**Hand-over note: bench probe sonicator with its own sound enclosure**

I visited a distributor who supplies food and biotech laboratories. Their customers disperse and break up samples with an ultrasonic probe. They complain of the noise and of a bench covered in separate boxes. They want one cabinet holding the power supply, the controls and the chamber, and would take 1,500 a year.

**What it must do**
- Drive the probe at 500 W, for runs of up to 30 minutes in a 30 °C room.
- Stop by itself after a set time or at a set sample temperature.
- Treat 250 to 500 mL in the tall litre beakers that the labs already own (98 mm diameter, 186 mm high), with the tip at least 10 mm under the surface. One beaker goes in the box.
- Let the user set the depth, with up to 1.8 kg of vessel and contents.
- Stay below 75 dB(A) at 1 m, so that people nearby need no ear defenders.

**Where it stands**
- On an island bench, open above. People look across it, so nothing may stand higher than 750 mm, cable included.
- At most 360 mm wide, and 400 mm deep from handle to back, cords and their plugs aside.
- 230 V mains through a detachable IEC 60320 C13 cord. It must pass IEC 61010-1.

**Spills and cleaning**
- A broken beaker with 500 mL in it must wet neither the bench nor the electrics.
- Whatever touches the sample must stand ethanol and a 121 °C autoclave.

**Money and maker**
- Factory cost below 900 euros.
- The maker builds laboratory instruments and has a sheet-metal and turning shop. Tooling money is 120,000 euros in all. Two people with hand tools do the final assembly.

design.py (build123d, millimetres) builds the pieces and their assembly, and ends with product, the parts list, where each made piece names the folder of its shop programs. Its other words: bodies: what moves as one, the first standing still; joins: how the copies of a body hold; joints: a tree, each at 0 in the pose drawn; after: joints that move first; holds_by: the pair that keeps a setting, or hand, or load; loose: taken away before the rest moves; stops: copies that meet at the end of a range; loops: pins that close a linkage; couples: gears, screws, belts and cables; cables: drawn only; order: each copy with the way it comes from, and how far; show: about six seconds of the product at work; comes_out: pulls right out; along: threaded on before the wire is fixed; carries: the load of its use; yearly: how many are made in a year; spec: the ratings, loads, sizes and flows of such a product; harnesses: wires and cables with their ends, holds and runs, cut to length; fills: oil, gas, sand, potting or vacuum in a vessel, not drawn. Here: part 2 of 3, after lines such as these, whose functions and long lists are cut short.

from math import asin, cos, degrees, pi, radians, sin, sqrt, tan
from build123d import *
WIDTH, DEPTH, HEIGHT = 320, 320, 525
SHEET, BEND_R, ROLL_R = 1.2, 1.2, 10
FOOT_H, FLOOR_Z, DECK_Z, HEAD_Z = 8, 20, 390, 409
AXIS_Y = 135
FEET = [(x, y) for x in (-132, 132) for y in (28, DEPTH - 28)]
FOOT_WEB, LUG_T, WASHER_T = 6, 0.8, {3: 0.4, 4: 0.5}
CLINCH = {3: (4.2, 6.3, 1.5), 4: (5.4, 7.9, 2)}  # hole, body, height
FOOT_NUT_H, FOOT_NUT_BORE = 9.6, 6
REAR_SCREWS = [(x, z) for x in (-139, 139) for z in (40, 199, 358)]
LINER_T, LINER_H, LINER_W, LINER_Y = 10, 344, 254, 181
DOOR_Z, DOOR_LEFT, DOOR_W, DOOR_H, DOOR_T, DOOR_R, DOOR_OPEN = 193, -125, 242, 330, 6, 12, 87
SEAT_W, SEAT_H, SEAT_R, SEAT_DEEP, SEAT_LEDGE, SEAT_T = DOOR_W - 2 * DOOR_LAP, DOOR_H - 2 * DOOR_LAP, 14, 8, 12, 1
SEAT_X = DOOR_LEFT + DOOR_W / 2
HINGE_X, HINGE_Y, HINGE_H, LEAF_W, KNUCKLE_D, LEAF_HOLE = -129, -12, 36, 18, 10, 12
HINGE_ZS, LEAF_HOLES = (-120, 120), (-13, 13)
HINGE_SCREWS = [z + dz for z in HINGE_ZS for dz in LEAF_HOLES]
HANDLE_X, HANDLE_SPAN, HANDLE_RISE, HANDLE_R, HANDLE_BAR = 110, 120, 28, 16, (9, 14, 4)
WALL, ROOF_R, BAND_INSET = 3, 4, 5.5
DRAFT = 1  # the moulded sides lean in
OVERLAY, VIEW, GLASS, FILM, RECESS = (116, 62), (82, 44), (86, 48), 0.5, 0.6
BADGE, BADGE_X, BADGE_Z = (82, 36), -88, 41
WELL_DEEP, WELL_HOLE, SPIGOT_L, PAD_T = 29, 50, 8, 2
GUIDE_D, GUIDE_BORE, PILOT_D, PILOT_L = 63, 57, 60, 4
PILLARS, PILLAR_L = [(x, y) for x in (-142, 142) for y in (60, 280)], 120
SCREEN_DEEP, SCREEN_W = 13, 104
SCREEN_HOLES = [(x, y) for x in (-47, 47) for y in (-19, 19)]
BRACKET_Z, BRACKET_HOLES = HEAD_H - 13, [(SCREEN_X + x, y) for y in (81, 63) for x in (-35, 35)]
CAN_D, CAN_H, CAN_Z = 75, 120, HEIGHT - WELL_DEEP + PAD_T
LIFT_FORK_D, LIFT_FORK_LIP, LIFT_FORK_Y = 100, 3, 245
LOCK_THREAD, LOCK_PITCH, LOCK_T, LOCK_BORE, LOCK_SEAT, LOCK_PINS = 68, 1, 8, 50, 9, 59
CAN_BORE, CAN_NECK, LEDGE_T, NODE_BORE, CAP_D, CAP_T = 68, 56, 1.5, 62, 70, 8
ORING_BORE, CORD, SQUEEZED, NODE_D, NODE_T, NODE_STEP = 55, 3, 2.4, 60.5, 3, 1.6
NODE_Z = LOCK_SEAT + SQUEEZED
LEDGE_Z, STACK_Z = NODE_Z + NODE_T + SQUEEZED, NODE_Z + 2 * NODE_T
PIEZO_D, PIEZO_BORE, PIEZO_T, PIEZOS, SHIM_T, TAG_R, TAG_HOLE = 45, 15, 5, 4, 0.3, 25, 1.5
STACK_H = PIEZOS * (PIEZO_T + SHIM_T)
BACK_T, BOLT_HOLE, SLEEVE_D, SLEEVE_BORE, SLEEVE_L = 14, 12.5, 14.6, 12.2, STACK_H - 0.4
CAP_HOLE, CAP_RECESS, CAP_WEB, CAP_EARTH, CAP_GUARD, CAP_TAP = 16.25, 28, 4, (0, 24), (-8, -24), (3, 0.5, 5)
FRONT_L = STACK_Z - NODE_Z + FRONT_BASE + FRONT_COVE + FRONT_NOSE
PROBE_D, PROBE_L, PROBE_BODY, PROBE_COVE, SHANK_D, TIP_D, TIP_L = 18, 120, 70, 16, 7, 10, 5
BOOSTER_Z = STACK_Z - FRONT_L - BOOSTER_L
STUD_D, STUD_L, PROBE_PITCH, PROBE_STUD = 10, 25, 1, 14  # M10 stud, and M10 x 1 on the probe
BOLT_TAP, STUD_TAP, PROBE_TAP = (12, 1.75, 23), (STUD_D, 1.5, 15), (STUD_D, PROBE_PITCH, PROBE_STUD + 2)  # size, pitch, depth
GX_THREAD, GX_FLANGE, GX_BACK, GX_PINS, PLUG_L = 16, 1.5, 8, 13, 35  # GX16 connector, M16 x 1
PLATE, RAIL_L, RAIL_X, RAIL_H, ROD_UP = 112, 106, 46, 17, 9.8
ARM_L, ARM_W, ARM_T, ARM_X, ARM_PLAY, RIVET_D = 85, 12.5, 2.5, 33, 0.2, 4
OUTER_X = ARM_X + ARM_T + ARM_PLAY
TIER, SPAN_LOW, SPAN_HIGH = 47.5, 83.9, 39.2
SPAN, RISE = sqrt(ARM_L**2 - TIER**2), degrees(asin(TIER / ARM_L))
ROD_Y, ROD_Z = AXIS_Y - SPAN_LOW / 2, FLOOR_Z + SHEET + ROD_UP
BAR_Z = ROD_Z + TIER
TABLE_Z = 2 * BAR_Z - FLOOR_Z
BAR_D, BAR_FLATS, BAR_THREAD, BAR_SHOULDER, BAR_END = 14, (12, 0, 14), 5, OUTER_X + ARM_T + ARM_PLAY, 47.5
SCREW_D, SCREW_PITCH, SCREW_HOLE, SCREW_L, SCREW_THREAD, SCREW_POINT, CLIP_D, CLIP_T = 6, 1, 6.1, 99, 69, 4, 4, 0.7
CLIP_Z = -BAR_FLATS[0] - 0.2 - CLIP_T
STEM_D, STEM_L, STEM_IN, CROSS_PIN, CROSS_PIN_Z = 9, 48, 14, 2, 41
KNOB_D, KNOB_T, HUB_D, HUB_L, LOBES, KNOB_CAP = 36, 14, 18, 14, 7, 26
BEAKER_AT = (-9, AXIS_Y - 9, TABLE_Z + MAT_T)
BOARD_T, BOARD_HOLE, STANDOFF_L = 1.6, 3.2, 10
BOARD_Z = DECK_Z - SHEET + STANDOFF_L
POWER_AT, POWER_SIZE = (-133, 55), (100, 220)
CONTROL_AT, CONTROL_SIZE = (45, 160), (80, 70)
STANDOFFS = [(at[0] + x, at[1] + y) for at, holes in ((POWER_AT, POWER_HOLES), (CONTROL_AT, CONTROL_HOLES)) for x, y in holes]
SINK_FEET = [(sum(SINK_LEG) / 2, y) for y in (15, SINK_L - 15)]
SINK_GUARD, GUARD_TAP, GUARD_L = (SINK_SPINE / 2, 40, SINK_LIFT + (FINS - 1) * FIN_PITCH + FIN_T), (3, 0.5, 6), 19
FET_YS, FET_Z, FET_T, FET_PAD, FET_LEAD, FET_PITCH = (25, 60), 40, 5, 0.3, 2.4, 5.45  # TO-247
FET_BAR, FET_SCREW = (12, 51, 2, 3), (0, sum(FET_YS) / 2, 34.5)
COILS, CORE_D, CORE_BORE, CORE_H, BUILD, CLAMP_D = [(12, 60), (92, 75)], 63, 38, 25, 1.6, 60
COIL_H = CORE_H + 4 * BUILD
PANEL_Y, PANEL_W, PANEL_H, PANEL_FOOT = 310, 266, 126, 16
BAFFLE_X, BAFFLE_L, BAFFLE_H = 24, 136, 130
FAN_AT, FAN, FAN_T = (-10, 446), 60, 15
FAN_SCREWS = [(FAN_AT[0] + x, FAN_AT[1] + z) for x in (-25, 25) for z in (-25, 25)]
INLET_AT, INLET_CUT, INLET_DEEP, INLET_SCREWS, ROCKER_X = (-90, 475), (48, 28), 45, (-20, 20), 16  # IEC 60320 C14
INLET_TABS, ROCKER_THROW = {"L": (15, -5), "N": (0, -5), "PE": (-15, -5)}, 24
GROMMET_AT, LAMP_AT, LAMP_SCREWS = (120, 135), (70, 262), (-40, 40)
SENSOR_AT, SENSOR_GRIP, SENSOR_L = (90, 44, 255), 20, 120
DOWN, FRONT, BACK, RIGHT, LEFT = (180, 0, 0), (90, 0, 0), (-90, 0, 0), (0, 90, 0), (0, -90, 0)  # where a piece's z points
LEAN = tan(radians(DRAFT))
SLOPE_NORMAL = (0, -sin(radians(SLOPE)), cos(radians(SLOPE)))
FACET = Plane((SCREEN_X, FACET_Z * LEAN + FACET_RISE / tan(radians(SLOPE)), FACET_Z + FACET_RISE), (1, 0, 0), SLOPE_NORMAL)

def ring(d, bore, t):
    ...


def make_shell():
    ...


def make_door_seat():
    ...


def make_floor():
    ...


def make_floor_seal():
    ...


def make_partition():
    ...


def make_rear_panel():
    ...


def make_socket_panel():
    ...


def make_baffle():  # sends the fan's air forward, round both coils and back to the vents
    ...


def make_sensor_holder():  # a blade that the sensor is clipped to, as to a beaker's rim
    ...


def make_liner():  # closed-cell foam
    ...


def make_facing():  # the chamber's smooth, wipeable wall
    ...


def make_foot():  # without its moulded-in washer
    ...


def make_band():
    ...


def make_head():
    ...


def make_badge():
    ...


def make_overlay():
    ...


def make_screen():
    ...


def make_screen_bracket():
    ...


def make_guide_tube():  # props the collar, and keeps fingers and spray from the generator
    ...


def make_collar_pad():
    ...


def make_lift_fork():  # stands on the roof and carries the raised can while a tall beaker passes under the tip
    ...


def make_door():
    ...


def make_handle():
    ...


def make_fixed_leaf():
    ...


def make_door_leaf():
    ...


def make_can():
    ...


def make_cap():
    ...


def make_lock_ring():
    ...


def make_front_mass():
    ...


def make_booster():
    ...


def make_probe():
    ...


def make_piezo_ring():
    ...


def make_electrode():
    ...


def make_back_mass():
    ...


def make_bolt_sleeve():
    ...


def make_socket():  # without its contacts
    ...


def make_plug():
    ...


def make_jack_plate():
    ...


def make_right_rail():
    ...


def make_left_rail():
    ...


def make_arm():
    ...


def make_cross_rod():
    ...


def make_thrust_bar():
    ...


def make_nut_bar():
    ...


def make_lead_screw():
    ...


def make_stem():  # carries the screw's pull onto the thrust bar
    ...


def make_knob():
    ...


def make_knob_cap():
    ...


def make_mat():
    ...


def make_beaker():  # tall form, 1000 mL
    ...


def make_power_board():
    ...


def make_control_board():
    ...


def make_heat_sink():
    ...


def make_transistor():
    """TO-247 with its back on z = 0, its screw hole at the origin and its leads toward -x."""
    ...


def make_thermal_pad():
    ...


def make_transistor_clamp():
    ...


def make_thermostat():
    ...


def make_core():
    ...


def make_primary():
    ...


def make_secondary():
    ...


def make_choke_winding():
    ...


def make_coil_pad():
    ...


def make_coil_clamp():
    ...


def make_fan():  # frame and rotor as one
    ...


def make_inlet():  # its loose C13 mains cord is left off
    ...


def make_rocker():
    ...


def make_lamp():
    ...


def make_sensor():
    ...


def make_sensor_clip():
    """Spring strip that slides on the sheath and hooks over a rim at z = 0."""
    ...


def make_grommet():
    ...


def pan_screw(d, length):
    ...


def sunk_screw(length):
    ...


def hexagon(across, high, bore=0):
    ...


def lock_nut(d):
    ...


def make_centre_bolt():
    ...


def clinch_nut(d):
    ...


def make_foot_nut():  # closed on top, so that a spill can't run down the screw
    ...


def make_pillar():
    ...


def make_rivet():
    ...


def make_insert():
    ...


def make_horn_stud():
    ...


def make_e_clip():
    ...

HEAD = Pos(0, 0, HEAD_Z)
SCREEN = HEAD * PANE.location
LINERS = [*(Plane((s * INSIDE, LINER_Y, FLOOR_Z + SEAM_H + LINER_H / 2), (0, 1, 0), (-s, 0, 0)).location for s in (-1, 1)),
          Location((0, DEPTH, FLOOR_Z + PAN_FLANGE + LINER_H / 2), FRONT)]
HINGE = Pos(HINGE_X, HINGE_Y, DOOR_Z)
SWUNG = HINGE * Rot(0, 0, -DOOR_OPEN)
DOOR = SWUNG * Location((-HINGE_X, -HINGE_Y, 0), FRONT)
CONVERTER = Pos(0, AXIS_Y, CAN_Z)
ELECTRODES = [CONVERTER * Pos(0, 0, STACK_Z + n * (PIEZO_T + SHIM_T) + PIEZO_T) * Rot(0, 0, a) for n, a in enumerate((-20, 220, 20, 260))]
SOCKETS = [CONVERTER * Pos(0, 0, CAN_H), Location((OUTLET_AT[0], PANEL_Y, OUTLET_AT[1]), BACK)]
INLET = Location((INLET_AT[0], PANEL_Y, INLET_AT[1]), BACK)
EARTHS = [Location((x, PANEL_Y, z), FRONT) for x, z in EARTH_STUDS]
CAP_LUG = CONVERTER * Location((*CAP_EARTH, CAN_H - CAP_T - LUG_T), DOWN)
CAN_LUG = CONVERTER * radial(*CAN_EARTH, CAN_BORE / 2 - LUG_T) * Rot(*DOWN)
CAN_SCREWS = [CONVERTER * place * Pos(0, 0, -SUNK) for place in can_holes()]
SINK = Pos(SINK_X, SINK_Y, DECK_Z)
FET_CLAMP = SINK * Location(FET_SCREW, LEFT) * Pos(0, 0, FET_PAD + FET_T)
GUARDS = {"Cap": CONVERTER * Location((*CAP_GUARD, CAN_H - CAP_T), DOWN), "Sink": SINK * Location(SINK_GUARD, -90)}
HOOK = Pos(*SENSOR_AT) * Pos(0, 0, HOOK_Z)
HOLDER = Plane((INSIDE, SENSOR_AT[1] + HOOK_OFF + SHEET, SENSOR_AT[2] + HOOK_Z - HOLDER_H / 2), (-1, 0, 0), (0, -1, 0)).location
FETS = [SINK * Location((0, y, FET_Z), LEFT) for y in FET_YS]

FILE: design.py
TRANSFORMER, CHOKE = (Pos(x, y, DECK_Z + PAD_T + COIL_H / 2) for x, y in COILS)
SCREW = Location((0, ROD_Y - BAR_FLATS[0] / 2, BAR_Z), FRONT)
DECKS = [Pos(0, AXIS_Y, FLOOR_Z), Location((0, AXIS_Y, TABLE_Z), (0, 180, 0))]
# Each pair of arms is clamped to one rod: its body, tier, the rod's y, the arms' x and slope
PAIRS = [("lower pivot arms", 0, ROD_Y, OUTER_X, RISE), ("lower sliding arms", 0, ROD_Y + SPAN, ARM_X, -RISE),
         ("upper pivot arms", 1, ROD_Y, ARM_X, -RISE), ("upper sliding arms", 1, ROD_Y + SPAN, OUTER_X, RISE)]
CROSS_Y, CROSS_ZS, GRIP, NUT_T = ROD_Y + SPAN / 2, (ROD_Z + TIER / 2, BAR_Z + TIER / 2), 2 * ARM_T + 1.5 * ARM_PLAY, 5.2


# ---- Words for the product

def copies(name, *numbers):
    return [f"{name}-{n}" for n in numbers]


def every(name, count):
    return copies(name, *range(1, count + 1))


def made(material, finish, *names, **more):
    return {name: {"folder": name.lower().replace(" ", "_"), "material": material, "finish": finish, **more} for name in names}


def bought(what, *names, **more):
    return {name: {"bought": what, **more} for name in names}


def thread(male, d, pitch, z0, z1, x=0):
    return {"male": male, "d": d, "pitch": pitch, "from": [x, 0, z0], "to": [x, 0, z1]}


def leaf_threads(x, thick):
    return [{"male": False, "d": 4, "pitch": 0.7, "from": [x, thick, z], "to": [x, 0.8, z]} for z in LEAF_HOLES]


def put(names, way=None, travel=30, **more):
    return {"put": [names] if isinstance(names, str) else names, **({"from": list(way), "travel": travel} if way else {}), **more}


def spot(place, *point):
    return list((place * Pos(*point)).position)


def header(board_name, ref):
    return {"board": f"{board_name} board-1", "ref": ref}


def inlet_tab(pole):
    return spot(INLET, *INLET_TABS[pole], -INLET_DEEP - 8)


def socket_pins(copy, place, way):
    pins = {str(k + 1): spot(place * Rot(0, 0, -90 * k), 3.5, 0, -GX_PINS) for k in range(4)}
    return {"on": copy, "by": "solder", "at": spot(place, 0, 0, -GX_PINS), "out": way, "pins": pins}


def guard_leads(name):
    lug = Plane(GUARDS[name])
    return {"on": f"{name} thermostat-1", "by": "lead", "at": spot(GUARDS[name], GUARD_L, 0, 2), "out": list(lug.x_dir), "row": list(lug.y_dir)}


def taped(turn, z, off):
    return {"by": "tape", "on": "Guide tube-1", "at": spot(Location((0, AXIS_Y, z), turn), GUIDE_D / 2 + off, 0, 0), "along": spot(Rot(0, 0, turn), 0, 1, 0)}


def coil_leads(name, place, turn, length, ref, nets, wire, amps):
    top = CORE_H / 2 + BUILD * (1 if name == "Primary" else 2)
    end = {"on": f"{name} winding-1", "by": "lead", "at": spot(place * Rot(0, 0, turn), CORE_D / 2 + top - CORE_H / 2, 0, 0), "out": spot(Rot(0, 0, turn), 1, 0, 0), "row": PZ}
    return {"name": name, "after": "Guide tube-1", "ends": {"coil": end, "board": header("Power", ref)}, "runs": [["coil", length, "board"]],
            "wires": [[net, f"coil.{n}", f"board.{pin}", wire, amps] for n, (pin, net) in enumerate(nets.items(), 1)]}


def lead(name, ref, way, end, colours, amps, **holds):
    """Wires from a header of the control board, pin for pin."""
    return {"name": name, "after": "Guide tube-1", "ends": {"board": header("Control", ref), "far": end}, "holds": holds,
            "runs": [{"via": ["board", *way, "far"], "cover": "sleeve" if len(colours) > 2 else "twisted"}],
            "wires": [[net, f"board.{n}", f"far.{n}", f"AWG26 {colour}", amps] for n, (net, colour) in enumerate(colours.items(), 1)]}


def pivot(name, on, moves, y, z):
    return {"name": name, "type": "hinge", "on": on, "moves": moves, "at": [0, y, z], "axis": PX}


PX, NX, PY, NY, PZ, NZ = [1, 0, 0], [-1, 0, 0], [0, 1, 0], [0, -1, 0], [0, 0, 1], [0, 0, -1]
BEHIND_SCREEN, BEHIND_DOOR = list(-FACET.z_dir), list(-Plane(DOOR).z_dir)
BLACK, ANODISED = "#202023 paint", "#17181b anodised"
DETENT_HINGE = "offset detent hinge 36 x 36, 0.7 N m"  # its sprung cam seats 7 degrees past shut and so presses the door home
SENSOR = "NTC 10k temperature sensor, 4 x 120 sheath, with lead and sliding rim clip"
GX_SOCKET = {"finish": "chrome", "grams": 10, "threads": [thread(True, GX_THREAD, 1, -GX_BACK, 0), thread(True, GX_THREAD, 1, GX_FLANGE, GX_FLANGE + 6)]}
GX_PLUG = {"finish": "chrome", "grams": 18, "threads": [thread(False, GX_THREAD, 1, 0, 6.5)]}
POWER_ENTRY = "IEC C14 mains inlet with filter, fuse T6.3 A and two-pole rocker switch 4 N, 250 V 10 A"
KNOB_DOWN, KNOB_UP = ((SPAN - span) * 360 / SCREW_PITCH for span in (SPAN_LOW, SPAN_HIGH))
DRAW_OUT, BEAKER_LIFT, TIP_CLEAR = PROBE_L - BOOSTER_Z + WELL_DEEP, 10, 50
PROBE_TURNS = 360 * PROBE_STUD / PROBE_PITCH

if __name__ == "__main__":
    m3x6, m3x8, m4x10, m4x12 = (pan_screw(*size) for size in ((3, 6), (3, 8), (4, 10), (4, 12)))
    clinch3, clinch4, nut5, nut6 = clinch_nut(3), clinch_nut(4), lock_nut(5), hexagon(10, NUT_T, 6)
    arm, rod, core = make_arm(), make_cross_rod(), make_core()
    assembly = Compound(children=[
        Pos() * make_shell(),  # Shell-1
        Location((SEAT_X, SHEET, DOOR_Z), BACK) * make_door_seat(),  # Door seat-1
        Pos(0, 0, FLOOR_Z) * make_floor(),  # Floor-1
        Pos(0, 0, DECK_Z) * make_partition(),  # Partition-1
        Pos(0, PANEL_Y, DECK_Z) * make_socket_panel(),  # Socket panel-1
        Location((BAFFLE_X, PANEL_Y - 2 - BAFFLE_L / 2, DECK_Z), 180) * make_baffle(),  # Baffle-1
        HOLDER * make_sensor_holder(),  # Sensor holder-1
        Pos(0, 0, FLOOR_Z) * make_floor_seal(),  # Floor seal-1
        Location((0, DEPTH + SHEET, 0), FRONT) * make_rear_panel(),  # Rear panel-1
        *[Location((x, DEPTH - SHEET, z), FRONT) * clinch4 for x, z in REAR_SCREWS],  # Rear nut
        *[Location((x, DEPTH + SHEET, z), BACK) * pan_screw(4, 6) for x, z in REAR_SCREWS],  # Rear screw
        *[place * make_liner() for place in LINERS],  # Liner
        *[place * Pos(0, 0, LINER_T) * make_facing() for place in LINERS],  # Facing
        *[Location((x, y, FLOOR_Z - SHEET), DOWN) * make_foot() for x, y in FEET],  # Foot
        *[Pos(x, y, FLOOR_Z) * make_foot_nut() for x, y in FEET],  # Foot nut
        *[Location((x, y, FLOOR_Z - SHEET - FOOT_WEB), DOWN) * m4x10 for x, y in FEET],  # Foot screw
        Pos(0, 0, DECK_Z) * make_band(),  # Band-1
        HEAD * make_head(),  # Head-1
        HEAD * Location((BADGE_X, BADGE_Z * LEAN, BADGE_Z), (90 - DRAFT, 0, 0)) * make_badge(),  # Badge-1
        SCREEN * make_overlay(),  # Overlay-1
        SCREEN * make_screen(),  # Screen-1
        HEAD * make_screen_bracket(),  # Screen bracket-1
        *[SCREEN * Location((x, y, -SCREEN_DEEP - SHEET), DOWN) * m3x6 for x, y in SCREEN_HOLES],  # Screen screw
        *[HEAD * Location((x, y, BRACKET_Z - SHEET), DOWN) * pan_screw(2.9, 9.5) for x, y in BRACKET_HOLES],  # Bracket screw
        *[Location((x, y, DECK_Z + WALL + PILLAR_L), DOWN) * make_insert() for x, y in PILLARS],  # Insert
        *[Pos(x, y, DECK_Z + WALL) * make_pillar() for x, y in PILLARS],  # Pillar
        *[Location((x, y, DECK_Z - SHEET), DOWN) * m4x12 for x, y in PILLARS],  # Pillar screw
        Pos(0, AXIS_Y, DECK_Z) * make_guide_tube(),  # Guide tube-1
        CONVERTER * Pos(0, 0, -PAD_T) * make_collar_pad(),  # Collar pad-1
        Pos(0, LIFT_FORK_Y, HEIGHT) * make_lift_fork(),  # Lift fork-1
        DOOR * make_door(),  # Door-1
        DOOR * Location((HANDLE_X, 0, DOOR_T), (0, 0, 90)) * make_handle(),  # Handle-1
        *[DOOR * Location((HANDLE_X, s * HANDLE_SPAN / 2, 0), DOWN) * pan_screw(4, 14) for s in (-1, 1)],  # Handle screw
        *[HINGE * Pos(0, 0, z) * make_fixed_leaf() for z in HINGE_ZS],  # Fixed leaf
        *[SWUNG * Pos(0, 0, z) * make_door_leaf() for z in HINGE_ZS],  # Door leaf
        *[Location((HINGE_X - LEAF_HOLE, SHEET + SEAT_T, DOOR_Z + z), BACK) * m4x10 for z in HINGE_SCREWS],  # Hinge screw
        *[DOOR * Location((HINGE_X + LEAF_HOLE, z, 0), DOWN) * m4x10 for z in HINGE_SCREWS],  # Door screw
        CONVERTER * make_can(),  # Can-1
        CONVERTER * Pos(0, 0, CAN_H - CAP_T) * make_cap(),  # Cap-1
        CAP_LUG * ring(6, 3.2, WASHER_T[3]),  # Cap earth washer-1
        CAP_LUG * Pos(0, 0, WASHER_T[3]) * pan_screw(3, 5),  # Cap earth screw-1
        *[place * sunk_screw(8) for place in CAN_SCREWS[:2]],  # Cap screw
        CAN_SCREWS[2] * sunk_screw(8),  # Can earth screw-1
        CAN_LUG * ring(6, 3.2, WASHER_T[3]),  # Can earth washer-1
        CAN_LUG * Pos(0, 0, WASHER_T[3]) * hexagon(5.5, 2.4, 3),  # Can earth nut-1
        GUARDS["Cap"] * make_thermostat(),  # Cap thermostat-1
        GUARDS["Sink"] * make_thermostat(),  # Sink thermostat-1
        *[place * Pos(0, 0, LUG_T) * pan_screw(3, 5) for place in GUARDS.values()],  # Thermostat screw
        CONVERTER * Pos(0, 0, LOCK_SEAT - LOCK_T) * make_lock_ring(),  # Lock ring-1
        *[CONVERTER * Pos(0, 0, z - SQUEEZED / 2) * Torus((ORING_BORE + CORD) / 2, CORD / 2) for z in (NODE_Z, LEDGE_Z)],  # Isolating ring
        CONVERTER * Pos(0, 0, STACK_Z - FRONT_L) * make_front_mass(),  # Front mass-1
        *[place * Pos(0, 0, -PIEZO_T) * make_piezo_ring() for place in ELECTRODES],  # Piezo ring
        *[place * make_electrode() for place in ELECTRODES],  # Electrode
        CONVERTER * Pos(0, 0, STACK_Z) * make_bolt_sleeve(),  # Bolt sleeve-1
        CONVERTER * Pos(0, 0, STACK_Z + STACK_H) * make_back_mass(),  # Back mass-1
        CONVERTER * Pos(0, 0, STACK_Z + STACK_H + BACK_T) * make_centre_bolt(),  # Centre bolt-1
        CONVERTER * Pos(0, 0, STACK_Z - FRONT_L + STUD_L / 2) * make_horn_stud(),  # Horn stud-1
        CONVERTER * Pos(0, 0, BOOSTER_Z) * make_booster(),  # Booster-1
        CONVERTER * Pos(0, 0, BOOSTER_Z - PROBE_L) * make_probe(),  # Probe-1
        SOCKETS[0] * make_socket(),  # Socket-1
        SOCKETS[1] * make_socket(),  # Output socket-1
        *[place * Location((0, 0, -t), DOWN) * hexagon(19, 3, GX_THREAD) for place, t in zip(SOCKETS, (CAP_WEB, SHEET))],  # Socket nut
        SOCKETS[0] * Pos(0, 0, GX_FLANGE) * make_plug(),  # Plug-1
        SOCKETS[1] * Pos(0, 0, GX_FLANGE) * make_plug(),  # Output plug-1
        *[place * make_jack_plate() for place in DECKS],  # Jack plate
        *[place * Pos(RAIL_X, 0, SHEET) * make_right_rail() for place in DECKS],  # Right rail
        *[place * Location((-RAIL_X, 0, SHEET), (0, 0, 180)) * make_left_rail() for place in DECKS],  # Left rail
        *[Location((at, CROSS_Y, CROSS_ZS[tier]), (slope, 0, 0)) * Plane.YZ.location * arm for _, tier, _, x, slope in PAIRS for at in (-x - ARM_T, x)],  # Arm
        *[Location((0, y, ROD_Z + 2 * TIER * tier), RIGHT) * rod for _, tier, y, _, _ in PAIRS],  # Cross rod
        *[Location((s * at, y, ROD_Z + 2 * TIER * tier), (0, s * 90, 0)) * nut6 for _, tier, y, x, _ in PAIRS for at in (x - NUT_T, x + ARM_T) for s in (-1, 1)],  # Rod nut
        *[Location((s * (OUTER_X + ARM_T), CROSS_Y, z), (0, s * 90, 0)) * make_rivet() for z in CROSS_ZS for s in (-1, 1)],  # Rivet
        Location((0, ROD_Y, BAR_Z), RIGHT) * make_thrust_bar(),  # Thrust bar-1
        Location((0, ROD_Y + SPAN, BAR_Z), RIGHT) * make_nut_bar(),  # Nut bar-1
        *[Location((s * BAR_SHOULDER, y, BAR_Z), (0, s * 90, 0)) * nut5 for y in (ROD_Y, ROD_Y + SPAN) for s in (-1, 1)],  # Bar nut
        SCREW * make_lead_screw(),  # Lead screw-1
        SCREW * make_stem(),  # Stem-1
        SCREW * Pos(0, 0, CLIP_Z) * make_e_clip(),  # E clip-1
        SCREW * Pos(0, 0, STEM_L - STEM_IN) * make_knob(),  # Knob-1
        SCREW * Pos(0, 0, STEM_L - STEM_IN + HUB_L + KNOB_T - FILM) * make_knob_cap(),  # Knob cap-1
        SCREW * Location((0, HUB_D / 2, CROSS_PIN_Z), FRONT) * ring(CROSS_PIN, 1.2, HUB_D),  # Knob pin-1
        Pos(0, AXIS_Y, TABLE_Z) * make_mat(),  # Mat-1
        Pos(*BEAKER_AT) * make_beaker(),  # Beaker-1
        *[Pos(x, y, DECK_Z - SHEET) * ring(CLINCH[3][0], 3, STANDOFF_L) for x, y in STANDOFFS],  # Standoff
        *[Pos(x, y, BOARD_Z + BOARD_T) * m3x6 for x, y in STANDOFFS],  # Board screw
        Pos(*POWER_AT, BOARD_Z) * make_power_board(),  # Power board-1
        Pos(*CONTROL_AT, BOARD_Z) * make_control_board(),  # Control board-1
        SINK * make_heat_sink(),  # Heat sink-1
        *[SINK * Location((x, y, -SHEET), DOWN) * m4x10 for x, y in SINK_FEET],  # Sink screw
        *[place * make_thermal_pad() for place in FETS],  # Thermal pad
        *[place * Pos(0, 0, FET_PAD) * make_transistor() for place in FETS],  # Transistor
        FET_CLAMP * make_transistor_clamp(),  # Transistor clamp-1
        FET_CLAMP * Pos(0, 0, FET_BAR[3]) * pan_screw(3, 16),  # Transistor screw-1
        TRANSFORMER * core,  # Transformer core-1
        TRANSFORMER * make_primary(),  # Primary winding-1
        TRANSFORMER * make_secondary(),  # Secondary winding-1
        CHOKE * core,  # Choke core-1
        CHOKE * make_choke_winding(),  # Choke winding-1
        *[Pos(x, y, DECK_Z + z) * make_coil_pad() for z in (0, PAD_T + COIL_H) for x, y in COILS],  # Coil pad
        *[Pos(x, y, DECK_Z + COIL_H + 2 * PAD_T) * make_coil_clamp() for x, y in COILS],  # Coil clamp
        *[Pos(x, y, DECK_Z - SHEET) * ring(5, 0, 45) for x, y in COILS],  # Coil stud
        *[Pos(x, y, DECK_Z + COIL_H + 2 * PAD_T + SHEET) * nut5 for x, y in COILS],  # Coil nut
        Location((FAN_AT[0], PANEL_Y - SHEET, FAN_AT[1]), FRONT) * make_fan(),  # Fan-1
        *[Location((x, PANEL_Y, z), BACK) * pan_screw(4, 25) for x, z in FAN_SCREWS],  # Fan screw
        *[Location((x, PANEL_Y - SHEET - FAN_T, z), FRONT) * lock_nut(4) for x, z in FAN_SCREWS],  # Fan nut
        INLET * make_inlet(),  # Mains inlet-1
        INLET * Location((ROCKER_X, 0, 2), (-ROCKER_THROW / 2, 0, 0)) * make_rocker(),  # Rocker-1
        *[INLET * Location((0, y, -SHEET), DOWN) * clinch3 for y in INLET_SCREWS],  # Inlet nut
        *[INLET * Pos(0, y, 3) * m3x8 for y in INLET_SCREWS],  # Inlet screw
        *[place * ring(4, 0, 12) for place in EARTHS],  # Earth stud
        *[place * Pos(0, 0, SHEET + LUG_T) * ring(8, 4.3, WASHER_T[4]) for place in EARTHS],  # Earth washer
        *[place * Pos(0, 0, SHEET + LUG_T + WASHER_T[4]) * hexagon(7, 3.2, 4) for place in EARTHS],  # Earth nut
        Location((*LAMP_AT, DECK_Z - SHEET), DOWN) * make_lamp(),  # Lamp-1
        *[Pos(LAMP_AT[0] + x, LAMP_AT[1], DECK_Z) * clinch3 for x in LAMP_SCREWS],  # Lamp nut
        *[Location((LAMP_AT[0] + x, LAMP_AT[1], DECK_Z - SHEET - 2), DOWN) * m3x6 for x in LAMP_SCREWS],  # Lamp screw
        Pos(*SENSOR_AT) * make_sensor(),  # Temperature sensor-1
        HOOK * make_sensor_clip(),  # Sensor clip-1
        Pos(*GROMMET_AT, DECK_Z) * make_grommet(),  # Grommet-1
    ])

product = {
    "name": "Probe sonicator with sound enclosure, 500 W",
    "yearly": 1500,
    "pieces": {
        **made("steel DC01", BLACK, "Shell", "Door seat", "Floor", "Partition", "Socket panel", "Baffle", "Sensor holder", "Rear panel"),
        **made("galvanised steel DX51D", "zinc steel", "Screen bracket", "Coil clamp"),
        **made("mild steel S235", "zinc steel", "Transistor clamp"),
        **made("foam", "#38383c plastic", "Liner"),
        **made("PET", "#38383c plastic", "Facing"),
        **made("cast polyurethane", "#202023 plastic", "Floor seal"),
        **made("ABS V0", "#3fb4d8 plastic", "Band"),
        **made("ABS V0", "#202023 plastic", "Head"),
        **made("PET", "#3c48d0 plastic", "Badge"),
        **made("PET", "#a9b257 plastic", "Overlay"),
        **made("PET", "white plastic", "Knob cap"),
        **made("aluminium 6063-T6", "aluminium", "Heat sink"),
        **made("PVC", "dark grey plastic", "Guide tube", "Lift fork"),
        **made("rubber EPDM", "black rubber", "Collar pad", "Coil pad"),
        **made("acrylic", "clear", "Door"),
        **made("aluminium 6063-T6", BLACK, "Handle"),
        **made("aluminium 6061-T6", ANODISED, "Can", threads=[thread(False, LOCK_THREAD, LOCK_PITCH, 0, LOCK_SEAT - 2)]),
        **made("aluminium 6061-T6", ANODISED, "Cap"),
        **made("aluminium 6061-T6", "aluminium", "Lock ring", threads=[thread(True, LOCK_THREAD, LOCK_PITCH, 0, LOCK_T)]),
        **made("aluminium 7075-T6", "aluminium", "Front mass"),
        **made("aluminium 7075-T6", ANODISED, "Booster", threads=[thread(False, STUD_D, PROBE_PITCH, 0, PROBE_TAP[2])]),
        **made("titanium grade 5", "titanium", "Probe", threads=[thread(True, STUD_D, PROBE_PITCH, PROBE_L + 2, PROBE_L + PROBE_STUD)]),
        **made("copper", "copper", "Electrode"),
        **made("steel C45", "blackened steel", "Back mass"),
        **made("PTFE", "white plastic", "Bolt sleeve"),
        **made("stainless steel 304", "stainless steel", "Jack plate", "Right rail", "Left rail", "Arm"),
        **made("free-cutting steel 11SMnPb30", "zinc steel", "Cross rod"),
        **made("stainless steel 303", "stainless steel", "Stem"),
        **made("stainless steel 303", "stainless steel", "Lead screw", threads=[thread(True, SCREW_D, SCREW_PITCH, -SCREW_L, SCREW_THREAD - SCREW_L)]),
        **made("brass C360", "nickel", "Thrust bar"),
        **made("brass C360", "nickel", "Nut bar", threads=[{"male": False, "d": SCREW_D, "pitch": SCREW_PITCH, "from": [0, -BAR_D / 2, 0], "to": [0, BAR_D / 2, 0]}]),
        **made("bakelite", "black plastic", "Knob"),
        **made("silicone", "#d0382c plastic", "Mat"),
        **made("borosilicate glass 3.3", "clear", "Beaker"),
        **made("FR4", "green plastic", "Power board", "Control board"),
        **made("ceramic ferrite MnZn", "dark grey plastic", "Transformer core"),
        **made("powder core iron", "dark grey plastic", "Choke core"),  # low-loss Fe-Si-Al powder, permeability 60
        **made("copper winding", "copper", "Primary winding", "Secondary winding", "Choke winding"),
        **bought("ISO7045 M3x5", "Cap earth screw", "Thermostat screw"),
        **bought("ISO7045 M3x6", "Screen screw", "Board screw", "Lamp screw"),
        **bought("ISO7045 M3x8", "Inlet screw"),
        **bought("ISO7045 M3x16", "Transistor screw"),
        **bought("ISO10642 M3x8", "Cap screw", "Can earth screw"),
        **bought("ISO7045 M4x6", "Rear screw"),
        **bought("ISO7045 M4x10", "Foot screw", "Hinge screw", "Door screw", "Sink screw"),
        **bought("ISO7045 M4x12", "Pillar screw"),
        **bought("ISO7045 M4x14", "Handle screw"),
        **bought("ISO7045 M4x25", "Fan screw"),
        **bought("ISO4762 M12x55", "Centre bolt"),  # class 12.9, drawn to 42 kN: 30 MPa on the rings
        **bought("ISO4026 M10x25", "Horn stud"),
        **bought("TAPPING 2.9x9.5", "Bracket screw"),
        **bought("CLINCH M3", "Inlet nut", "Lamp nut"),
        **bought("CLINCH M4", "Rear nut"),
        **bought("closed clinch nut M4, 9.6 high", "Foot nut", material="steel", finish="zinc steel", threads=[thread(False, 4, 0.7, -0.9, FOOT_NUT_BORE)]),
        **bought("STANDOFF M3x10", "Standoff"),
        **bought("STUD M4x12", "Earth stud"),
        **bought("STUD M5x45", "Coil stud"),
        **bought("INSERT M4x8", "Insert"),
        **bought("ISO4032 M3", "Can earth nut"),
        **bought("ISO4032 M4", "Earth nut"),
        **bought("ISO10511 M4", "Fan nut"),
        **bought("ISO7040 M5", "Bar nut", "Coil nut"),
        **bought("serrated lock washer DIN 6798 A 3.2", "Cap earth washer", "Can earth washer", material="steel", finish="zinc steel"),
        **bought("serrated lock washer DIN 6798 A 4.3", "Earth washer", material="steel", finish="zinc steel"),
        **bought("ISO4032 M6", "Rod nut"),
        **bought(f"RIVET {RIVET_D}x{GRIP:g}", "Rivet"),  # semi-tubular, rolled over to a stop so that the arms turn
        **bought(f"DIN6799 {CLIP_D}", "E clip"),
        **bought(f"ORING {ORING_BORE}x{CORD}", "Isolating ring"),  # squeezed 20% but drawn round
        **bought("roll pin ISO 8752 2 x 18", "Knob pin", material="stainless steel", finish="stainless steel"),
        **bought("hexagon spacer M4 x 120, male-female", "Pillar", material="brass", finish="brass",
                 threads=[thread(False, 4, 0.7, 0, 10), thread(True, 4, 0.7, PILLAR_L, PILLAR_L + 6)]),
        **bought("screw-on rubber foot 28 x 19 with steel washer", "Foot", material="rubber", finish="black rubber"),
        **bought(DETENT_HINGE, "Fixed leaf", material="zinc", finish=BLACK, threads=leaf_threads(-LEAF_HOLE, -HINGE_Y)),
        **bought(DETENT_HINGE, "Door leaf", material="zinc", finish=BLACK, threads=leaf_threads(LEAF_HOLE, -HINGE_Y - DOOR_T)),
        **bought("serial touch display, view 82 x 44, 12 V 1 W", "Screen", finish="#b5a23c plastic", grams=60,
                 threads=[{"male": False, "d": 3, "pitch": 0.5, "from": [x, y, -SCREEN_DEEP], "to": [x, y, -6]} for x, y in SCREEN_HOLES]),
        **bought("poled hard PZT ring 45 x 15 x 5, silvered, plus face marked", "Piezo ring", material="ceramic PZT", finish="#c9bd8f plastic", grams=54),  # plus faces on electrodes 1 and 3
        **bought("GX16 4-pin panel socket, male", "Socket", **GX_SOCKET),
        **bought("GX16 4-pin panel socket, female", "Output socket", **GX_SOCKET),  # whatever can be live has sunk contacts
        **bought("panel nut M16 x 1", "Socket nut", material="brass", finish="chrome", threads=[thread(False, GX_THREAD, 1, 0, 3)]),
        **bought("GX16 4-pin cable plug, female", "Plug", **GX_PLUG),
        **bought("GX16 4-pin cable plug, male", "Output plug", **GX_PLUG),
        **bought("bimetal thermostat with lug and leads, opens at 50 C", "Cap thermostat", finish="white plastic", grams=3),
        **bought("bimetal thermostat with lug and leads, opens at 65 C", "Sink thermostat", finish="white plastic", grams=3),
        **bought("TO-247 MOSFET IRFP460 500 V 20 A", "Transistor", finish="black plastic", grams=6),
        **bought("insulating thermal pad 35 x 25, unpierced, adhesive on one side", "Thermal pad", material="silicone", finish="grey plastic"),
        **bought("fan 60 x 15, 12 V 1.5 W", "Fan", material="PBT-GF30", finish="black plastic", grams=35),
        **bought(POWER_ENTRY, "Mains inlet", finish="black plastic", grams=90),
        **bought(POWER_ENTRY, "Rocker", finish="red plastic", grams=2),
        **bought("LED lamp module 12 V 2 W", "Lamp", finish="white plastic", grams=15),
        **bought(SENSOR, "Temperature sensor", material="stainless steel 316", finish="stainless steel", grams=12),
        **bought(SENSOR, "Sensor clip", material="stainless spring steel 301", finish="stainless steel", grams=2),
        **bought("strain-relief grommet for 8 mm hole and 3 mm cable", "Grommet", material="rubber", finish="black rubber"),
    },
    "bodies": {
        "cabinet": [],
        "door": ["Door-1", "Handle-1", *every("Handle screw", 2), *every("Door leaf", 2), *every("Door screw", 4)],
        "converter": ["Can-1", "Cap-1", "Cap earth washer-1", "Cap earth screw-1", "Lock ring-1", *every("Isolating ring", 2), "Front mass-1", *every("Piezo ring", PIEZOS), *every("Electrode", PIEZOS),
                      "Bolt sleeve-1", "Back mass-1", "Centre bolt-1", "Horn stud-1", "Booster-1", "Socket-1", "Socket nut-1", "Plug-1",
                      *every("Cap screw", 2), "Can earth screw-1", "Can earth washer-1", "Can earth nut-1", "Cap thermostat-1", "Thermostat screw-1"],
        "probe": ["Probe-1"],
        **{name: [f"Cross rod-{n + 1}", *copies("Arm", 2 * n + 1, 2 * n + 2), *copies("Rod nut", *range(4 * n + 1, 4 * n + 5)),
                  *(copies("Rivet", 2 * tier + 1, 2 * tier + 2) if x == OUTER_X else [])] for n, (name, tier, _, x, _) in enumerate(PAIRS)},
        "thrust bar": ["Thrust bar-1", *copies("Bar nut", 1, 2)],
        "nut bar": ["Nut bar-1", *copies("Bar nut", 3, 4)],
        "knob": ["Lead screw-1", "Stem-1", "E clip-1", "Knob-1", "Knob cap-1", "Knob pin-1"],
        "platform": ["Jack plate-2", "Right rail-2", "Left rail-2", "Mat-1"],
        "beaker": ["Beaker-1"],
        "rocker": ["Rocker-1"],
    },
    "joins": [
        *[[name, "Shell-1", "weld"] for name in ("Door seat-1", "Floor-1", "Partition-1", "Sensor holder-1")],  # all welds are spot welds
        *[[name, "Partition-1", "weld"] for name in ("Socket panel-1", "Baffle-1")],
        *[[f"{side} rail-{n}", f"Jack plate-{n}", "weld"] for side in ("Right", "Left") for n in (1, 2)],
        *[[name, "Shell-1", "press"] for name in every("Rear nut", 6)],
        *[[name, "Floor-1", "press"] for name in every("Foot nut", 4)],
        *[[name, "Partition-1", "press"] for name in (*every("Standoff", len(STANDOFFS)), *every("Coil stud", 2), *every("Lamp nut", 2))],
        *[[name, "Socket panel-1", "press"] for name in every("Inlet nut", 2) + every("Earth stud", 2)],
        *[[name, "Head-1", "press"] for name in every("Insert", 4)],  # knurled and melted in
        *[[f"Liner-{n}", name, "glue"] for n, wall in enumerate(("Shell-1", "Shell-1", "Rear panel-1"), 1) for name in (wall, f"Facing-{n}")],
        ["Floor seal-1", "Floor-1", "glue"], ["Guide tube-1", "Partition-1", "glue"],  # the tube is bedded in the same sealer
        *[[name, "Head-1", "glue"] for name in ("Badge-1", "Overlay-1", "Collar pad-1")],
        *[[name, "Power board-1", "solder"] for name in every("Transistor", 2)],
        *[[name, "Heat sink-1", "glue"] for name in every("Thermal pad", 2)],
        *[["Knob pin-1", name, "press"] for name in ("Lead screw-1", "Stem-1")],
        *[[f"{name} winding-1", under, "glue"] for name, under in (("Primary", "Transformer core-1"), ("Secondary", "Primary winding-1"), ("Choke", "Choke core-1"))],  # wound on and varnished
        ["Knob cap-1", "Knob-1", "glue"], ["Grommet-1", "Partition-1", "snap"],
        ["Jack plate-1", "Floor-1", "rests"], ["Mat-1", "Jack plate-2", "rests"],
        ["Lift fork-1", "Head-1", "rests"],  # parked; in use it stands round the collar, under the raised can
        ["Sensor clip-1", "Sensor holder-1", "clamp"],  # parked; in use it is clipped to the rim of the vessel
    ],

    "joints": [
        {"name": "door", "type": "hinge", "on": "cabinet", "moves": "door", "at": spot(HINGE), "axis": NZ, "range": [-DOOR_OPEN, 180 - DOOR_OPEN], "holds_by": ["Fixed leaf-1", "Door leaf-1"]},
        pivot("base pivot", "cabinet", "lower pivot arms", ROD_Y, ROD_Z),
        pivot("lower cross", "lower pivot arms", "lower sliding arms", CROSS_Y, CROSS_ZS[0]),
        pivot("thrust bar", "lower sliding arms", "thrust bar", ROD_Y, BAR_Z),
        {"name": "knob", "type": "hinge", "on": "thrust bar", "moves": "knob", "at": [0, ROD_Y, BAR_Z], "axis": PY, "range": [KNOB_DOWN, KNOB_UP]},
        {"name": "spread", "type": "slide", "on": "thrust bar", "moves": "nut bar", "at": [0, ROD_Y + SPAN, BAR_Z], "axis": PY, "range": [SPAN_HIGH - SPAN, SPAN_LOW - SPAN]},
        pivot("front knee", "thrust bar", "upper sliding arms", ROD_Y, BAR_Z),
        pivot("upper cross", "upper sliding arms", "upper pivot arms", CROSS_Y, CROSS_ZS[1]),
        pivot("top pivot", "upper pivot arms", "platform", ROD_Y, BAR_Z + TIER),
        {"name": "converter", "type": "slide", "on": "cabinet", "moves": "converter", "at": spot(CONVERTER), "axis": PZ, "range": [0, DRAW_OUT], "loose": True},
        {"name": "probe", "type": "screw", "on": "converter", "moves": "probe", "at": spot(CONVERTER, 0, 0, BOOSTER_Z), "axis": NZ, "pitch": PROBE_PITCH,
         "range": [0, PROBE_TURNS], "comes_out": True, "after": {"converter": DRAW_OUT}},
        {"name": "beaker", "type": "slide", "on": "platform", "moves": "beaker", "at": list(BEAKER_AT), "axis": PZ, "range": [0, BEAKER_LIFT], "loose": True,
         "after": {"knob": KNOB_DOWN, "converter": TIP_CLEAR}},  # then out through the door; vessels up to 145 high pass under the seated probe
        {"name": "switch", "type": "hinge", "on": "cabinet", "moves": "rocker", "at": spot(INLET, ROCKER_X, 0, 2), "axis": PX, "range": [0, ROCKER_THROW], "holds_by": ["Mains inlet-1", "Rocker-1"]},
    ],
    "loops": [
        {"between": ["cabinet", "lower sliding arms"], "type": "slot", "at": [0, ROD_Y + SPAN, ROD_Z], "axis": PX, "along": PY},
        {"between": ["platform", "upper sliding arms"], "type": "slot", "at": [0, ROD_Y + SPAN, BAR_Z + TIER], "axis": PX, "along": PY},
        *[{"between": [name, "nut bar"], "at": [0, ROD_Y + SPAN, BAR_Z], "axis": PX} for name in ("lower pivot arms", "upper pivot arms")],
    ],
    "couples": [{"follows": "spread", "drive": "knob", "ratio": -SCREW_PITCH / 360, "between": ["Nut bar-1", "Lead screw-1"]}],
    "stops": [
        {"joint": "door", "at": -DOOR_OPEN, "between": ["Door-1", "Shell-1"]},
        {"joint": "door", "at": 180 - DOOR_OPEN, "between": ["Door leaf-1", "Fixed leaf-1"]},
        # All four slots stop it; at the bottom, with the pins' play, the bars may settle on the rod nuts first
        *[{"joint": "spread", "at": end - SPAN, "between": ["Cross rod-2", "Right rail-1"]} for end in (SPAN_LOW, SPAN_HIGH)],
        {"joint": "probe", "at": 0, "between": ["Probe-1", "Booster-1"]},
    ],
    "order": [
        put("Shell-1"), put(every("Rear nut", 6), NY), put("Door seat-1", path=[[0, 20, 0], [0, 0, 400]]), put("Sensor holder-1", path=[[-20, 20, 0], [0, 0, 170]]),
        {"group": "floor", "steps": [put("Floor-1"), put(every("Foot nut", 4), PZ)]}, put("@floor", NZ),
        {"group": "partition", "steps": [
            put("Partition-1"), put([*every("Standoff", len(STANDOFFS)), *every("Coil stud", 2)], NZ, 60), put(every("Lamp nut", 2), PZ),
            {"group": "socket panel", "steps": [put("Socket panel-1"), put(every("Inlet nut", 2), NY), put(every("Earth stud", 2), PY)]}, put("@socket panel", PZ), put("Baffle-1", PZ)]},
        put("@partition", PZ),  # the welded cabinet is now powder-coated, with threads and earth points masked
        put("Floor seal-1", in_place="poured"), put(every("Foot", 4), NZ), put(every("Foot screw", 4), NZ),
        put("Band-1", PZ, 140), put("Grommet-1", PZ), put("Lamp-1", NZ), put(every("Lamp screw", 2), NZ),
        put("Fan-1", PZ, 110), put(every("Fan screw", 4), PY), put(every("Fan nut", 4), NY),
        {"group": "power stage", "steps": [put("Power board-1"), put(every("Transistor", 2), PZ)]},
        put("@power stage", PZ, 140), put("Control board-1", PZ, 140), put(every("Board screw", len(STANDOFFS)), PZ),
        {"group": "sink", "steps": [put("Heat sink-1"), put(every("Thermal pad", 2), NX)]}, put("@sink", PZ, 140), put(every("Sink screw", 2), NZ),
        put("Transistor clamp-1", PZ, 80), put("Transistor screw-1", NX), put("Sink thermostat-1", PZ), put("Thermostat screw-2", PZ),
        {"group": "transformer", "steps": [put("Transformer core-1"), put("Primary winding-1", in_place="wound"), put("Secondary winding-1", in_place="wound")]},
        {"group": "choke", "steps": [put("Choke core-1"), put("Choke winding-1", in_place="wound")]},
        put(copies("Coil pad", 1, 2), PZ, 60), put("@transformer", PZ, 60), put("@choke", PZ, 60),
        put(copies("Coil pad", 3, 4), PZ), put(every("Coil clamp", 2), PZ), put(every("Coil nut", 2), PZ),
        put(["Mains inlet-1", "Rocker-1"], PY, 70), put(every("Inlet screw", 2), PY),
        put("Output socket-1", PY), put("Socket nut-2", NY), put("Guide tube-1", PZ, 140), put(every("Earth washer", 2), NY, 12), put(every("Earth nut", 2), NY, 12),
        put(["Temperature sensor-1", "Sensor clip-1"], path=[[0, 0, 25], [0, -80, 0]]),
        {"group": "head", "steps": [
            put("Head-1"), put(every("Insert", 4), NZ),
            {"group": "screen", "steps": [put("Screen-1"), put("Screen bracket-1", BEHIND_SCREEN), put(every("Screen screw", 4), BEHIND_SCREEN)]},
            put("@screen", path=[list(FACET.z_dir * -5), [0, 0, -200]]), put(every("Bracket screw", 4), NZ), put(every("Pillar", 4), NZ),
            put("Overlay-1", SLOPE_NORMAL), put("Badge-1", NY), put("Collar pad-1", PZ)]},
        put("@head", PZ, 140), *[put(copies("Pillar screw", n, n + 1), path=[[0, 0, -40], [x, 0, 0], [0, 300, 0]]) for n, x in ((1, 60), (3, -60))],
        {"group": "door", "steps": [
            put("Door-1"), put("Handle-1", NX), put(every("Handle screw", 2), BEHIND_DOOR), *[put([f"Door leaf-{n}", f"Fixed leaf-{n}"], NX) for n in (1, 2)], put(every("Door screw", 4), BEHIND_DOOR)]},
        put("@door", NY), put(every("Hinge screw", 4), path=[[0, 30, 0], [60, 0, 0], [0, 320, 0]]),
        *[{"group": f"lining {n}", "steps": [put(f"Liner-{n}"), put(f"Facing-{n}", way)]} for n, way in enumerate((PX, NX), 1)],
        *[put(f"@lining {n}", path=[[x, 0, 0], [0, 0, 9.5], [3 * x, 0, 0], [0, 320, 0]]) for n, x in enumerate((10, -10), 1)],  # over the foot nuts
        {"group": "rear", "steps": [put("Rear panel-1"), put("Liner-3", NY), put("Facing-3", NY)]}, put("@rear", PY), put(every("Rear screw", 6), PY),
        {"group": "jack", "steps": [
            {"group": "spindle", "steps": [
                put("Lead screw-1"), put("Stem-1", NY, 60), put("Knob-1", NY), put("Knob pin-1", PZ), put("Knob cap-1", NY),
                put("Thrust bar-1", PY, 110), put("E clip-1", NX), put("Nut bar-1", PY)]},
            put("@spindle"), put(copies("Arm", 3, 5), NX), put(copies("Arm", 1, 7), NX), put(copies("Rivet", 1, 3), NX),
            *[step for n in range(4) for step in (
                {"group": f"rod {n + 1}", "steps": [put(f"Cross rod-{n + 1}"), put(f"Rod nut-{4 * n + 1}", NX), put(f"Rod nut-{4 * n + 2}", PX)]}, put(f"@rod {n + 1}", PX))],
            put(copies("Arm", 4, 6), PX), put(copies("Arm", 2, 8), PX), put(copies("Rivet", 2, 4), PX),
            put(copies("Rod nut", 3, 7, 11, 15) + copies("Bar nut", 1, 3), NX), put(copies("Rod nut", 4, 8, 12, 16) + copies("Bar nut", 2, 4), PX),
            put(["Right rail-1", "Left rail-2"], PX), put(["Left rail-1", "Right rail-2"], NX), put("Jack plate-1", NZ), put("Jack plate-2", PZ), put("Mat-1", PZ)]},
        put("@jack", path=[[0, 0, 40], [0, -220, 0]]), put("Beaker-1", path=[[0, 0, 5], [0, -200, 0]]),
        {"group": "converter", "steps": [
            put("Front mass-1"), put("Bolt sleeve-1", PZ),
            *[put(f"{name}-{n + 1}", PZ) for n in range(PIEZOS) for name in ("Piezo ring", "Electrode")],
            put("Back mass-1", PZ), put("Centre bolt-1", PZ, 60), put("Isolating ring-2", PZ, 60), put("Can-1", PZ, 80), put("Isolating ring-1", NZ, 70), put("Lock ring-1", NZ, 70),
            put("Can earth screw-1", Plane(CAN_SCREWS[2]).z_dir), *[put(f"Can earth {name}-1", Plane(CAN_LUG).z_dir, 12) for name in ("washer", "nut")],
            {"group": "cap", "steps": [put("Cap-1"), put("Socket-1", PZ), *[put(f"{name}-1", NZ) for name in ("Socket nut", "Cap earth washer", "Cap earth screw", "Cap thermostat", "Thermostat screw")]]},
            put("@cap", PZ), *[put(f"Cap screw-{n + 1}", Plane(CAN_SCREWS[n]).z_dir) for n in range(2)],
            put("Horn stud-1", NZ), put("Booster-1", NZ), put("Probe-1", NZ)]},
        put("Lift fork-1", PZ), put("@converter", PZ, DRAW_OUT), put("Plug-1", PZ), put("Output plug-1", PY),
    ],
    "show": [
        {"move": {"knob": KNOB_DOWN}, "seconds": 1.5}, {"move": {"knob": 1400}, "seconds": 2},
        {"move": {"door": -DOOR_OPEN}, "seconds": 1.2}, {"move": {"switch": ROCKER_THROW}, "seconds": 0.3}, {"light": True, "seconds": 1.2},
    ],
    "harnesses": [
        {"name": "Mains", "after": "Inlet screw-1",
         "ends": {"board": header("Power", "J1"),
                  "inlet": {"on": "Mains inlet-1", "by": "spade 6.3", "at": inlet_tab("L"), "out": NY, "pins": {pole: inlet_tab(pole) for pole in "LN"}}},
         "runs": [["inlet", 90, "board"]],
         "wires": [["L", "inlet.L", "board.1", "1 mm2 brown", 8.5], ["N", "inlet.N", "board.2", "1 mm2 blue", 8.5]]},  # at 100 to 120 V; 4.5 A at 230 V
        {"name": "Earth", "after": "Inlet screw-1",
         "ends": {"inlet": {"on": "Mains inlet-1", "by": "spade 6.3", "at": inlet_tab("PE"), "out": NY},
                  "stud": {"on": "Earth stud-1", "by": "ring M4", "at": spot(EARTHS[0], 0, 0, SHEET), "out": NZ, "row": NY}},
         "runs": [["inlet", 140, "stud"]],
         "wires": [["PE", "inlet.1", "stud.1", "1 mm2 green-yellow"]]},
        {"name": "Output", "after": "Guide tube-1",
         "ends": {"board": header("Power", "J5"), "socket": socket_pins("Output socket-1", SOCKETS[1], NY), "guard": header("Control", "J7"), "sink": guard_leads("Sink"),
                  "stud": {"on": "Earth stud-2", "by": "ring M4", "at": spot(EARTHS[1], 0, 0, SHEET), "out": PX, "row": NY}},
         "holds": {"left": taped(-125, 475, 2.5), "front": taped(-75, 475, 2.5), "side": taped(-10, 475, 2.5), "back": taped(65, 476, 2),
                   "baffle": {"by": "tape", "on": "Baffle-1", "at": [BAFFLE_X + 2.5, 212, 475], "along": PY}},
         "runs": [["board", 135, "left", 30, "front", 39, "side", 86, "baffle", 115, "socket"], ["socket", 70, "stud"], ["socket", 150, "guard"], ["guard", 100, "back", 72, "sink"]],
         "wires": [["OUT", "board.2", "socket.1", "AWG20 red silicone 3000 V", 0.8], ["RET", "board.1", "socket.2", "AWG20 black silicone 3000 V", 0.8],
                   ["PE", "stud.1", "socket.4", "0.75 mm2 green-yellow"],
                   *[[net, f"guard.{n}", to, "AWG24 white PTFE 1000 V", 0.01] for n, (net, to) in enumerate((("GUARD", "sink.1"), ("LOOP", "sink.2"), ("LOOP", "socket.3")), 1)]]},
        coil_leads("Primary", TRANSFORMER, 180, 150, "J2", {1: "SW", 4: "PRI"}, "AWG18 yellow silicone", 4),
        coil_leads("Secondary", TRANSFORMER, 120, 45, "J3", {1: "SEC", 2: "COLD"}, "AWG22 red silicone 3000 V", 0.8),
        coil_leads("Choke", CHOKE, 150, 125, "J4", {1: "OUT", 2: "SEC"}, "AWG22 white silicone 3000 V", 0.8),
        lead("Link", "J1", [130, "tape", 125], header("Power", "J6"),
             {"+12V": "red", "GND": "black", "CTA": "brown", "CTB": "blue", "VSENSE": "white", "ISENSE": "grey", "GA": "orange", "GB": "violet"}, 0.6, tape=taped(-90, 456, 3)),
        lead("Screen", "J2", [360, [115, 200, 480], [130, 150, 500], [115, 110, 460]],  # long enough to lift the head clear
             {"on": "Screen-1", "by": "JST XH 4", "at": spot(SCREEN, 0, 0, -16), "out": BEHIND_SCREEN, "row": PX}, {"+12V": "red", "TX": "white", "RX": "yellow", "GND": "black"}, 0.1),
        lead("Fan", "J3", [110], {"on": "Fan-1", "by": "lead", "at": [FAN_AT[0] + FAN / 2, PANEL_Y - 10, FAN_AT[1] - 24], "out": PX, "row": PZ}, {"+12V": "red", "GND": "black"}, 0.15),
        lead("Lamp", "J4", [70], {"on": "Lamp-1", "by": "JST PH 2", "at": [*LAMP_AT, DECK_Z - SHEET + 6], "out": PZ, "row": PX}, {"+12V": "red", "LAMP": "black"}, 0.2),
        {"name": "Sensor", "after": "Temperature sensor-1",
         "ends": {"board": {**header("Control", "J5"), "fitted_in_place": True},
                  "sensor": {"on": "Temperature sensor-1", "by": "lead", "at": spot(Pos(*SENSOR_AT), 0, 0, SENSOR_GRIP), "out": PZ}},
         "holds": {"grommet": {"by": "Grommet-1", "at": [*GROMMET_AT, DECK_Z - SHEET / 2], "along": PZ}},
         "runs": [["sensor", 260, [100, 65, 320], [115, 110, 280], "grommet", 75, "board"]],
         "cables": [{"kind": "2x0.14 silicone cable", "d": 3, "from": "sensor", "to": "board", "cores": [["NTC", "1", "1", "white", 0.01], ["GND", "2", "2", "black", 0.01]]}]},
        {"name": "Converter cord",
         "ends": {name: {"on": socket, "drawn": plug, "by": "GX16 4", "at": spot(place, 0, 0, GX_FLANGE + PLUG_L), "out": list(Plane(place).z_dir)}
                  for place, name, socket, plug in zip(SOCKETS, ("converter", "generator"), ("Socket-1", "Output socket-1"), ("Plug-1", "Output plug-1"))},
         "runs": [["converter", 680, [0, 165, 678], [0, 245, 632], [0, 340, 545], [0, 400, 425], [70, 430, 415], "generator"]],
         "cables": [{"kind": "4x0.5 red silicone cable 1000 V", "d": 6.2, "colour": "red", "from": "generator", "to": "converter",
                     "cores": [["OUT", "1", "1", "red", 0.8], ["RET", "2", "2", "black", 0.8], ["LOOP", "3", "3", "white", 0.01], ["PE", "4", "4", "green-yellow", 0.01]]}]},
        {"name": "Stack", "after": "Centre bolt-1",
         "ends": {"socket": socket_pins("Socket-1", SOCKETS[0], NZ), "guard": guard_leads("Cap"),
                  **{f"tag{n + 1}": {"on": f"Electrode-{n + 1}", "by": "solder", "at": spot(place, TAG_R, 0, SHIM_T), "out": PZ} for n, place in enumerate(ELECTRODES)},
                  "cap": {"on": "Cap earth screw-1", "by": "ring M3", "at": spot(CONVERTER, *CAP_EARTH, CAN_H - CAP_T), "out": [1, -0.5, 0], "row": NZ},
                  "can": {"on": "Can earth screw-1", "by": "ring M3", "at": spot(CAN_LUG, 0, 0, -LUG_T), "out": NZ, "row": list(Plane(CAN_LUG).z_dir)}},
         "runs": [["socket", length, end] for end, length in (("tag1", 118), ("tag2", 114), ("tag3", 108), ("tag4", 104), ("cap", 44), ("can", 100), ("guard", 55))],
         "wires": [*[["OUT", "socket.1", f"tag{n}.1", "AWG24 red PTFE 3000 V", 0.4] for n in (1, 3)],
                   *[["RET", "socket.2", f"tag{n}.1", "AWG24 black PTFE 3000 V", 0.4] for n in (2, 4)],
                   *[[net, "socket.4", to, "AWG20 green-yellow silicone"] for net, to in (("PE", "cap.1"), ("PE", "can.1"), ("PE>RET", "tag4.1"))],
                   *[[net, f"socket.{n + 2}", f"guard.{n}", "AWG24 white PTFE 1000 V", 0.01] for n, net in enumerate(("LOOP", "PE"), 1)]]},
    ],
    "carries": [{"on": ["Jack plate-2"], "newtons": 20}],
    "fills": [{"in": "Beaker-1", "of": "water", "litres": 0.6}],
    "spec": {
        "volts": 230, "watts": 500, "hertz": 24000,  # as drawn; for 100 to 120 V a wire is soldered from TP1 to TP2 of the power board and the fuse is T10 A
        "wetted": ["Probe-1", "Beaker-1", "Temperature sensor-1"], "meets": ["water", "ethanol", "autoclave"], "range_c": [0, 121],  # the sensor is only wiped
        "loads": [{"on": "Jack plate-2", "newtons": 20, "way": NZ}, {"joint": "knob", "newton_metres": 1}],
        "work": [{"drive": "knob", "by": "finger", "out": "spread", "travel": SPAN_LOW - SPAN_HIGH, "newtons": 300}],
